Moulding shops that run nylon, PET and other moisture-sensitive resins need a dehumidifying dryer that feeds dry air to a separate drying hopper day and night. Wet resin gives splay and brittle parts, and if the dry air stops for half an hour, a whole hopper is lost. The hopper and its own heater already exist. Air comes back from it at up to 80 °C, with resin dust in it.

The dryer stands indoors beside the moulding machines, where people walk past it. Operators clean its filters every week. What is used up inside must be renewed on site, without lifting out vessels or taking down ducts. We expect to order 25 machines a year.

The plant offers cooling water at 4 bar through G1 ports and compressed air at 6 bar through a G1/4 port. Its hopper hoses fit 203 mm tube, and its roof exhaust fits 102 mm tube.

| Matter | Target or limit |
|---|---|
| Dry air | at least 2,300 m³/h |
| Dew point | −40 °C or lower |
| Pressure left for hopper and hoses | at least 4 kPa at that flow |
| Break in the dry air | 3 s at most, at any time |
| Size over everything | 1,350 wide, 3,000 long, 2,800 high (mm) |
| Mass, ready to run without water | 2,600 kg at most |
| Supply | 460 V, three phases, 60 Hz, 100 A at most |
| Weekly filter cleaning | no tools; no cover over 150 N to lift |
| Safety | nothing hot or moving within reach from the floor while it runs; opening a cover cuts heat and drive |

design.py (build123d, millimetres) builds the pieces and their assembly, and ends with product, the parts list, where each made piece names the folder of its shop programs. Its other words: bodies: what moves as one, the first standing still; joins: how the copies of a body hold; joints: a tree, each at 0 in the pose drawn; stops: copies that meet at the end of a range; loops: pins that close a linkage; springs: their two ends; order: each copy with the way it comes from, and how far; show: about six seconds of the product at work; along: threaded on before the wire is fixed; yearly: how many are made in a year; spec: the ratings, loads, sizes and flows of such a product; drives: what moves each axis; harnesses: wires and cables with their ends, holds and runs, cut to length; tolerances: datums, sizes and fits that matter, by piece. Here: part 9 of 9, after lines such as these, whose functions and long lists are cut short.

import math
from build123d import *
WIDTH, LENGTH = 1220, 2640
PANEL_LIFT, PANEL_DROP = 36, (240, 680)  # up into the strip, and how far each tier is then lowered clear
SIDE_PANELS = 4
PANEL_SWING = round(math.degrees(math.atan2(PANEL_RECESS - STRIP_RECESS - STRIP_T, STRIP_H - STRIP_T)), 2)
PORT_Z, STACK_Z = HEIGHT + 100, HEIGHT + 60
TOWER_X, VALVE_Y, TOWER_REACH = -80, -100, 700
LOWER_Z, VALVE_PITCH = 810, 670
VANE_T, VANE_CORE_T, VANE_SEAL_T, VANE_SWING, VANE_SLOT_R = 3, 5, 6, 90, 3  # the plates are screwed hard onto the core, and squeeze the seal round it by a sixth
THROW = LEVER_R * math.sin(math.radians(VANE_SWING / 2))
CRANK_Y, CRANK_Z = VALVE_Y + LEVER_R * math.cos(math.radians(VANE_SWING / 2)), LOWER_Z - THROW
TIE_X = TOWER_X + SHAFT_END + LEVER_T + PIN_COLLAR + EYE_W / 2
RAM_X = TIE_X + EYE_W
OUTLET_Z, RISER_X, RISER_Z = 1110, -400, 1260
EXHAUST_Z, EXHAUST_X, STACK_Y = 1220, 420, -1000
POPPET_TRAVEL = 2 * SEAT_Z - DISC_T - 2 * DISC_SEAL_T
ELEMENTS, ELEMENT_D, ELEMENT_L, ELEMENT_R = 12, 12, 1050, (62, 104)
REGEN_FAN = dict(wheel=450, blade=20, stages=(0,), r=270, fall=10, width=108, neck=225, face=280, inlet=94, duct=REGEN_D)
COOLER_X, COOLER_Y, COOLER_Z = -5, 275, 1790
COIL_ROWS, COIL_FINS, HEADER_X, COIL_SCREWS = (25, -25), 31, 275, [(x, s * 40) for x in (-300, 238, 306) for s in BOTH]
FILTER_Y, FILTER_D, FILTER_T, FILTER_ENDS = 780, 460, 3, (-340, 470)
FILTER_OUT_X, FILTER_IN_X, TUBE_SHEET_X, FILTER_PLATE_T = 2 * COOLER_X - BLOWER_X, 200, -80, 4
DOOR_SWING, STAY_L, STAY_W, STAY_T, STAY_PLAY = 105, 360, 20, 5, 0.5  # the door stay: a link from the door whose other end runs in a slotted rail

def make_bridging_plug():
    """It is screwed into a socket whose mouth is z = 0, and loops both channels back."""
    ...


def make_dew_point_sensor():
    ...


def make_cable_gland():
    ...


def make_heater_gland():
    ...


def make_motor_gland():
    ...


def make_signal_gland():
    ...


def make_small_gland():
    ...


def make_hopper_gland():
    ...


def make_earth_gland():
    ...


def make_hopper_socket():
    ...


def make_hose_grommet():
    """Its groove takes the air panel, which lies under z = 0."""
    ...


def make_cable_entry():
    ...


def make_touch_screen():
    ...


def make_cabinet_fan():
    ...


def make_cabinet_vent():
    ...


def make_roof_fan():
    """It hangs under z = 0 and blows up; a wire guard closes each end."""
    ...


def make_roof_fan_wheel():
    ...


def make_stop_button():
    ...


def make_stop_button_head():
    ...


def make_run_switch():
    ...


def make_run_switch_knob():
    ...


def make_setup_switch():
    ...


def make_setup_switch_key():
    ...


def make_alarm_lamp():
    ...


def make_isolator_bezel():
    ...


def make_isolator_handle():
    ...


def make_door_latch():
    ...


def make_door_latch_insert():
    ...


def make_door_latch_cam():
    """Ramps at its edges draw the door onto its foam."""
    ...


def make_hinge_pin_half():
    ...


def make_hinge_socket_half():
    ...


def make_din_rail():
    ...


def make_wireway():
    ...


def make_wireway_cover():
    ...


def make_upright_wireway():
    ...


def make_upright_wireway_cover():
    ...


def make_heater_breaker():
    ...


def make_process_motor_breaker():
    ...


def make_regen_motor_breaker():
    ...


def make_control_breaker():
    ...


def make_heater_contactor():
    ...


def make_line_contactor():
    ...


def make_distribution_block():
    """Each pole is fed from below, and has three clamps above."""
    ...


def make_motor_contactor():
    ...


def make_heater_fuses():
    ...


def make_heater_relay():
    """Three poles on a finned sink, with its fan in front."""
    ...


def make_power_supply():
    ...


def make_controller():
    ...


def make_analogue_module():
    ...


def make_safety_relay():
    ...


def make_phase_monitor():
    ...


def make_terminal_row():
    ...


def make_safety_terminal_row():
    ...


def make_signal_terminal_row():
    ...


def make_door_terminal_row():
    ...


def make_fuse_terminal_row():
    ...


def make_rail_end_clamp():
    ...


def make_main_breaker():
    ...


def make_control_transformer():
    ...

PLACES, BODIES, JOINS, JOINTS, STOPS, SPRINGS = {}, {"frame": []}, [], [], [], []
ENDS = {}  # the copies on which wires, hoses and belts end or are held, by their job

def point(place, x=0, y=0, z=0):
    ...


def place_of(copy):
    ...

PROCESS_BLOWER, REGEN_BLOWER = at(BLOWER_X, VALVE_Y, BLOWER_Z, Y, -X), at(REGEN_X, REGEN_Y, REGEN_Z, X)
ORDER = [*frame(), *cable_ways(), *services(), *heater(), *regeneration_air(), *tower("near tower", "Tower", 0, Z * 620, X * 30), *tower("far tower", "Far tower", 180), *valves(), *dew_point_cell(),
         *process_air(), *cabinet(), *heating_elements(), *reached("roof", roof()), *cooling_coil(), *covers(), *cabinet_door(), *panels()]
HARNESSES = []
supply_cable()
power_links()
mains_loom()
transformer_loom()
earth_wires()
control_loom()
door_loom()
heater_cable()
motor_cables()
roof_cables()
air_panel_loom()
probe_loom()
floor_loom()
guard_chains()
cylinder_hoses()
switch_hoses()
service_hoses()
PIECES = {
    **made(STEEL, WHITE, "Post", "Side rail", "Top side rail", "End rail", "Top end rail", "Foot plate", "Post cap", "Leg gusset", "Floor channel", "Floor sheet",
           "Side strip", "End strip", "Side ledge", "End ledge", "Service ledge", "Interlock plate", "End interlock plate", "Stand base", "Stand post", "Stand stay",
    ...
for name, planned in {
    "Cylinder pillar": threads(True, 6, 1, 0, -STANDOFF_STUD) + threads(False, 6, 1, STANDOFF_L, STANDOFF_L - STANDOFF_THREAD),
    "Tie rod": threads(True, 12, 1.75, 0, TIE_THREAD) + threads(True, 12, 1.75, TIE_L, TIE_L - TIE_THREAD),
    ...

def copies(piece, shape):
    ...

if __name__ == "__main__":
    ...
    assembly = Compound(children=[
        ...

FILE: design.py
        *copies("Bridging plug", make_bridging_plug()),  # Bridging plug
        *copies("Dew point sensor", make_dew_point_sensor()),  # Dew point sensor
        *copies("Cable gland", make_cable_gland()),  # Cable gland
        *copies("Heater gland", make_heater_gland()),  # Heater gland
        *copies("Motor gland", make_motor_gland()),  # Motor gland
        *copies("Hopper gland", make_hopper_gland()),  # Hopper gland
        *copies("Earth gland", make_earth_gland()),  # Earth gland
        *copies("Small gland", make_small_gland()),  # Small gland
        *copies("Signal gland", make_signal_gland()),  # Signal gland
        *copies("Hopper socket", make_hopper_socket()),  # Hopper socket
        *copies("Hose grommet", make_hose_grommet()),  # Hose grommet
        *copies("Cable entry", make_cable_entry()),  # Cable entry
        *copies("Touch screen", make_touch_screen()),  # Touch screen
        *copies("Cabinet fan", make_cabinet_fan()),  # Cabinet fan
        *copies("Cabinet vent", make_cabinet_vent()),  # Cabinet vent
        *copies("Roof fan", make_roof_fan()),  # Roof fan
        *copies("Roof fan wheel", make_roof_fan_wheel()),  # Roof fan wheel
        *copies("Stop button", make_stop_button()),  # Stop button
        *copies("Stop button head", make_stop_button_head()),  # Stop button head
        *copies("Run switch", make_run_switch()),  # Run switch
        *copies("Run switch knob", make_run_switch_knob()),  # Run switch knob
        *copies("Setup switch", make_setup_switch()),  # Setup switch
        *copies("Setup switch key", make_setup_switch_key()),  # Setup switch key
        *copies("Alarm lamp", make_alarm_lamp()),  # Alarm lamp
        *copies("Isolator bezel", make_isolator_bezel()),  # Isolator bezel
        *copies("Isolator handle", make_isolator_handle()),  # Isolator handle
        *copies("Door latch", make_door_latch()),  # Door latch
        *copies("Door latch insert", make_door_latch_insert()),  # Door latch insert
        *copies("Door latch cam", make_door_latch_cam()),  # Door latch cam
        *copies("Hinge pin half", make_hinge_pin_half()),  # Hinge pin half
        *copies("Hinge socket half", make_hinge_socket_half()),  # Hinge socket half
        *copies("Din rail", make_din_rail()),  # Din rail
        *copies("Wireway", make_wireway()),  # Wireway
        *copies("Wireway cover", make_wireway_cover()),  # Wireway cover
        *copies("Upright wireway", make_upright_wireway()),  # Upright wireway
        *copies("Upright wireway cover", make_upright_wireway_cover()),  # Upright wireway cover
        *copies("Heater breaker", make_heater_breaker()),  # Heater breaker
        *copies("Process motor breaker", make_process_motor_breaker()),  # Process motor breaker
        *copies("Regen motor breaker", make_regen_motor_breaker()),  # Regen motor breaker
        *copies("Control breaker", make_control_breaker()),  # Control breaker
        *copies("Heater contactor", make_heater_contactor()),  # Heater contactor
        *copies("Line contactor", make_line_contactor()),  # Line contactor
        *copies("Distribution block", make_distribution_block()),  # Distribution block
        *copies("Heater fuses", make_heater_fuses()),  # Heater fuses
        *copies("Motor contactor", make_motor_contactor()),  # Motor contactor
        *copies("Heater relay", make_heater_relay()),  # Heater relay
        *copies("Power supply", make_power_supply()),  # Power supply
        *copies("Controller", make_controller()),  # Controller
        *copies("Analogue module", make_analogue_module()),  # Analogue module
        *copies("Safety relay", make_safety_relay()),  # Safety relay
        *copies("Phase monitor", make_phase_monitor()),  # Phase monitor
        *copies("Terminal row", make_terminal_row()),  # Terminal row
        *copies("Safety terminal row", make_safety_terminal_row()),  # Safety terminal row
        *copies("Signal terminal row", make_signal_terminal_row()),  # Signal terminal row
        *copies("Door terminal row", make_door_terminal_row()),  # Door terminal row
        *copies("Fuse terminal row", make_fuse_terminal_row()),  # Fuse terminal row
        *copies("Rail end clamp", make_rail_end_clamp()),  # Rail end clamp
        *copies("Main breaker", make_main_breaker()),  # Main breaker
        *copies("Control transformer", make_control_transformer()),  # Control transformer
    ])

CHANGEOVER = round(2 * THROW, 2)
SHOWN_PANELS = ["front upper panel", *[f"right upper panel {k + 1}" for k in range(SIDE_PANELS)]]
COIL_PORTS = [[COOLER_X + HEADER_X, COOLER_Y + y, STACK_Z] for y in COIL_ROWS]
REGEN_INTAKE, REGEN_EXHAUST = point(REGEN_BLOWER, z=REGEN_FAN["inlet"] - 10), [EXHAUST_X, STACK_Y, STACK_Z - 20]


def air_drive(name, cylinder_name, number, speed):
    """Bore 40, rod 16 at 6 bar: it pulls with the rated force and pushes with the peak."""
    return {"joint": name, "by": [f"{cylinder_name}-{number}", f"{cylinder_name} rod-{number}"], "rated": 633, "peak": 754, "speed": speed, "brake": False}


def panel_move(kind, value, seconds):
    return {"move": {f"{name}.{kind}": value for name in SHOWN_PANELS}, "seconds": seconds}


product = {
    "name": "Twin-bed desiccant dryer for plastic resin",
    "yearly": 25,
    "pieces": PIECES,
    "bodies": BODIES,
    "joins": JOINS,
    "joints": JOINTS,
    "stops": STOPS,
    "springs": SPRINGS,
    "loops": [{"between": ["tie rod", "upper vane"], "at": [TIE_X, CRANK_Y, CRANK_Z + VALVE_PITCH], "axis": [1, 0, 0]},
              {"between": ["cylinder rod", "lower vane"], "at": [RAM_X, CRANK_Y, CRANK_Z], "axis": [1, 0, 0]},
              {"between": ["frame", "door stay"], "type": "slot", "at": point(place_of("Stay link-1"), STAY_L), "axis": [0, 0, 1], "along": [1, 0, 0]}],
    "drives": [{"joint": "process blower", "by": ["Process blower motor-1", "Process blower wheel-1"], "rated": 40.7, "peak": 90, "speed": 3520 * 6, "brake": False},
               {"joint": "regen blower", "by": ["Regen blower motor-1", "Regen blower wheel-1"], "rated": 4.1, "peak": 9.5, "speed": 3450 * 6, "brake": False},
               {"joint": "roof fan", "by": ["Roof fan-1", "Roof fan wheel-1"], "rated": 0.2, "peak": 0.4, "speed": 2300 * 6, "brake": False},
               air_drive("changeover", "Changeover cylinder", 1, 100), air_drive("inlet poppet", "Poppet cylinder", 1, 200), air_drive("exhaust poppet", "Poppet cylinder", 2, 200)],
    # Supplies; all power wire and cable is for 90 C
    #   460 V, 3 phases, 60 Hz, 81.7 A from the plant, to the main breaker Q1 (100 A, door isolator); on through the line contactor K1 to the distribution block X0
    #   120 V, 2.9 A from the transformer T1, on the main breaker's taps between the control breakers F2 and F3; 24 V DC, 10 A from the power supply G1, through the fuses of X4; one pole of each is earthed
    #   air at 6 bar from the roof bulkhead through the filter regulator to the valve island; each cylinder port has a meter-out controller
    # Loads
    #   heater, 45 kW, 56.5 A: breaker Q2 (70 A), semiconductor fuses F1, contactor K2 (95 A), relay V1 (100 A), the lugs of the three phase links; the star link closes the circuit
    #   process blower, 15 kW, 23.1 A: breaker Q3, contactor K3, terminals X1 5 to 8
    #   regeneration blower, 1.5 kW, 3.4 A: breaker Q4, contactor K4, terminals X1 1 to 4
    #   three solenoid valves and the supply exhaust valve, 24 V 3 W each: controller A1, terminals X2 12 to 14
    #   alarm lamp, touch screen, cabinet fan and roof fan, 24 V: terminals X5 7 to 10; the roof fan's feed passes the guard relay (33-34)
    #   process heater on the hopper, fed apart, by the hopper socket on the roof (X5 11 and 12): its enable passes the process air switch and the stop relay (33-34);
    #     its 24 V pulses leave the controller, and its thermocouple comes back
    # Inputs
    #   four duct and two bed thermocouples and the dew point sensor: analogue module A2
    #   two reed switches on each cylinder (X2 2 to 7), and three differential switches, across the filter cartridge, the regeneration orifice and the pitot tube (X2 8 to 10): controller; no heat without flow
    #   limit thermostat at the heater outlet, 300 C, over a controlled 270 C (X2 1): in series with the heater contactor's coil
    #   phase monitor K5, behind the regeneration blower's breaker: controller; the blowers never start backward
    #   run switch (X5 6): controller; switching it on resets the stop relay, through the mirror contacts of all four contactors
    # Safety, in two channels
    #   interlocks of all 19 panels: a chain in each tier, in series on the terminals X3, to the guard relay K6
    #   emergency stop (X5 1 and 2), in series with the guard relay's contacts, to the stop relay K7
    #   the stop relay drops the line contactor (23-24), and apart from it the controller's outputs (13-14): three contactors and the supply exhaust valve, which vents the cylinders
    #   setup switch (X5 3 to 5), beside the emergency stop and out of reach of the linkage: only while its key is held does it bridge the interlocks, and its break contact then keeps the heater off
    # Earth: the supply's conductor and nine wires have a lug each on the bar; these run to both motors, the power supply, 0 V and the transformer,
    #   and to studs on the cabinet, its door, the frame and the element plate
    # Condensate: from the cooler's drain cock down a hose to the port under the floor
    "harnesses": HARNESSES,
    "tolerances": {"together": [["Diverter ring", "Diverter cover"]]},
    "order": ORDER,
    "show": [panel_move("slide", PANEL_LIFT, 0.3), panel_move("turn", PANEL_SWING, 0.4), panel_move("slide", -PANEL_DROP[1], 0.8),
             {"move": {"setup switch": 90, "run switch": 90}, "seconds": 0.3},
             {"move": {"process blower": 720, "regen blower": 720}, "seconds": 1, "steady": True},
             {"move": {"process blower": 1260, "inlet poppet": POPPET_TRAVEL, "exhaust poppet": POPPET_TRAVEL}, "seconds": 0.7, "steady": True},
             {"move": {"process blower": 2430, "changeover": CHANGEOVER}, "seconds": 1.6, "steady": True},
             {"move": {"process blower": 3060, "regen blower": 1350, "inlet poppet": 0, "exhaust poppet": 0}, "seconds": 0.9, "steady": True}],
    "spec": {
        "size": [WIDTH, None, PORT_Z],
        "grams": 2200000,
        "volts": 460, "watts": 63000, "rpm": 3520,
        "hot": {f"Heating element-{k + 1}": 550 for k in range(ELEMENTS)},
        "mates": [*[["Cooling coil-1", "G1 port", port, [0, 0, 1]] for port in COIL_PORTS], *[[ENDS[job], "G1/4 port"] for job in ("air inlet", "drain outlet")]],
        "work": [{"drive": "changeover", "by": "fluid", "out": f"{level} vane", "travel": VANE_SWING, "newtons": 20000, "rated": 633} for level in ("lower", "upper")],
        "loads": [{"in": shell, "bar": 0.14} for shell in ("Tower shell-1", "Far tower shell-1")],
        "flows": [{"of": "air", "bar": 0.14, "in": [FILTER_IN_X, FILTER_Y, PORT_Z - 20], "out": [RISER_X, VALVE_Y, PORT_Z - 20]},
                  {"of": "air", "bar": 0.048, "in": REGEN_INTAKE, "out": REGEN_EXHAUST,
                   "open": {"inlet poppet": 0, "exhaust poppet": 0}, "shut": {"inlet poppet": POPPET_TRAVEL, "exhaust poppet": POPPET_TRAVEL}},
                  {"of": "water", "bar": 4, "in": [*COIL_PORTS[0][:2], STACK_Z - 25], "out": [*COIL_PORTS[1][:2], STACK_Z - 25], "bore": 12}],
    },
}
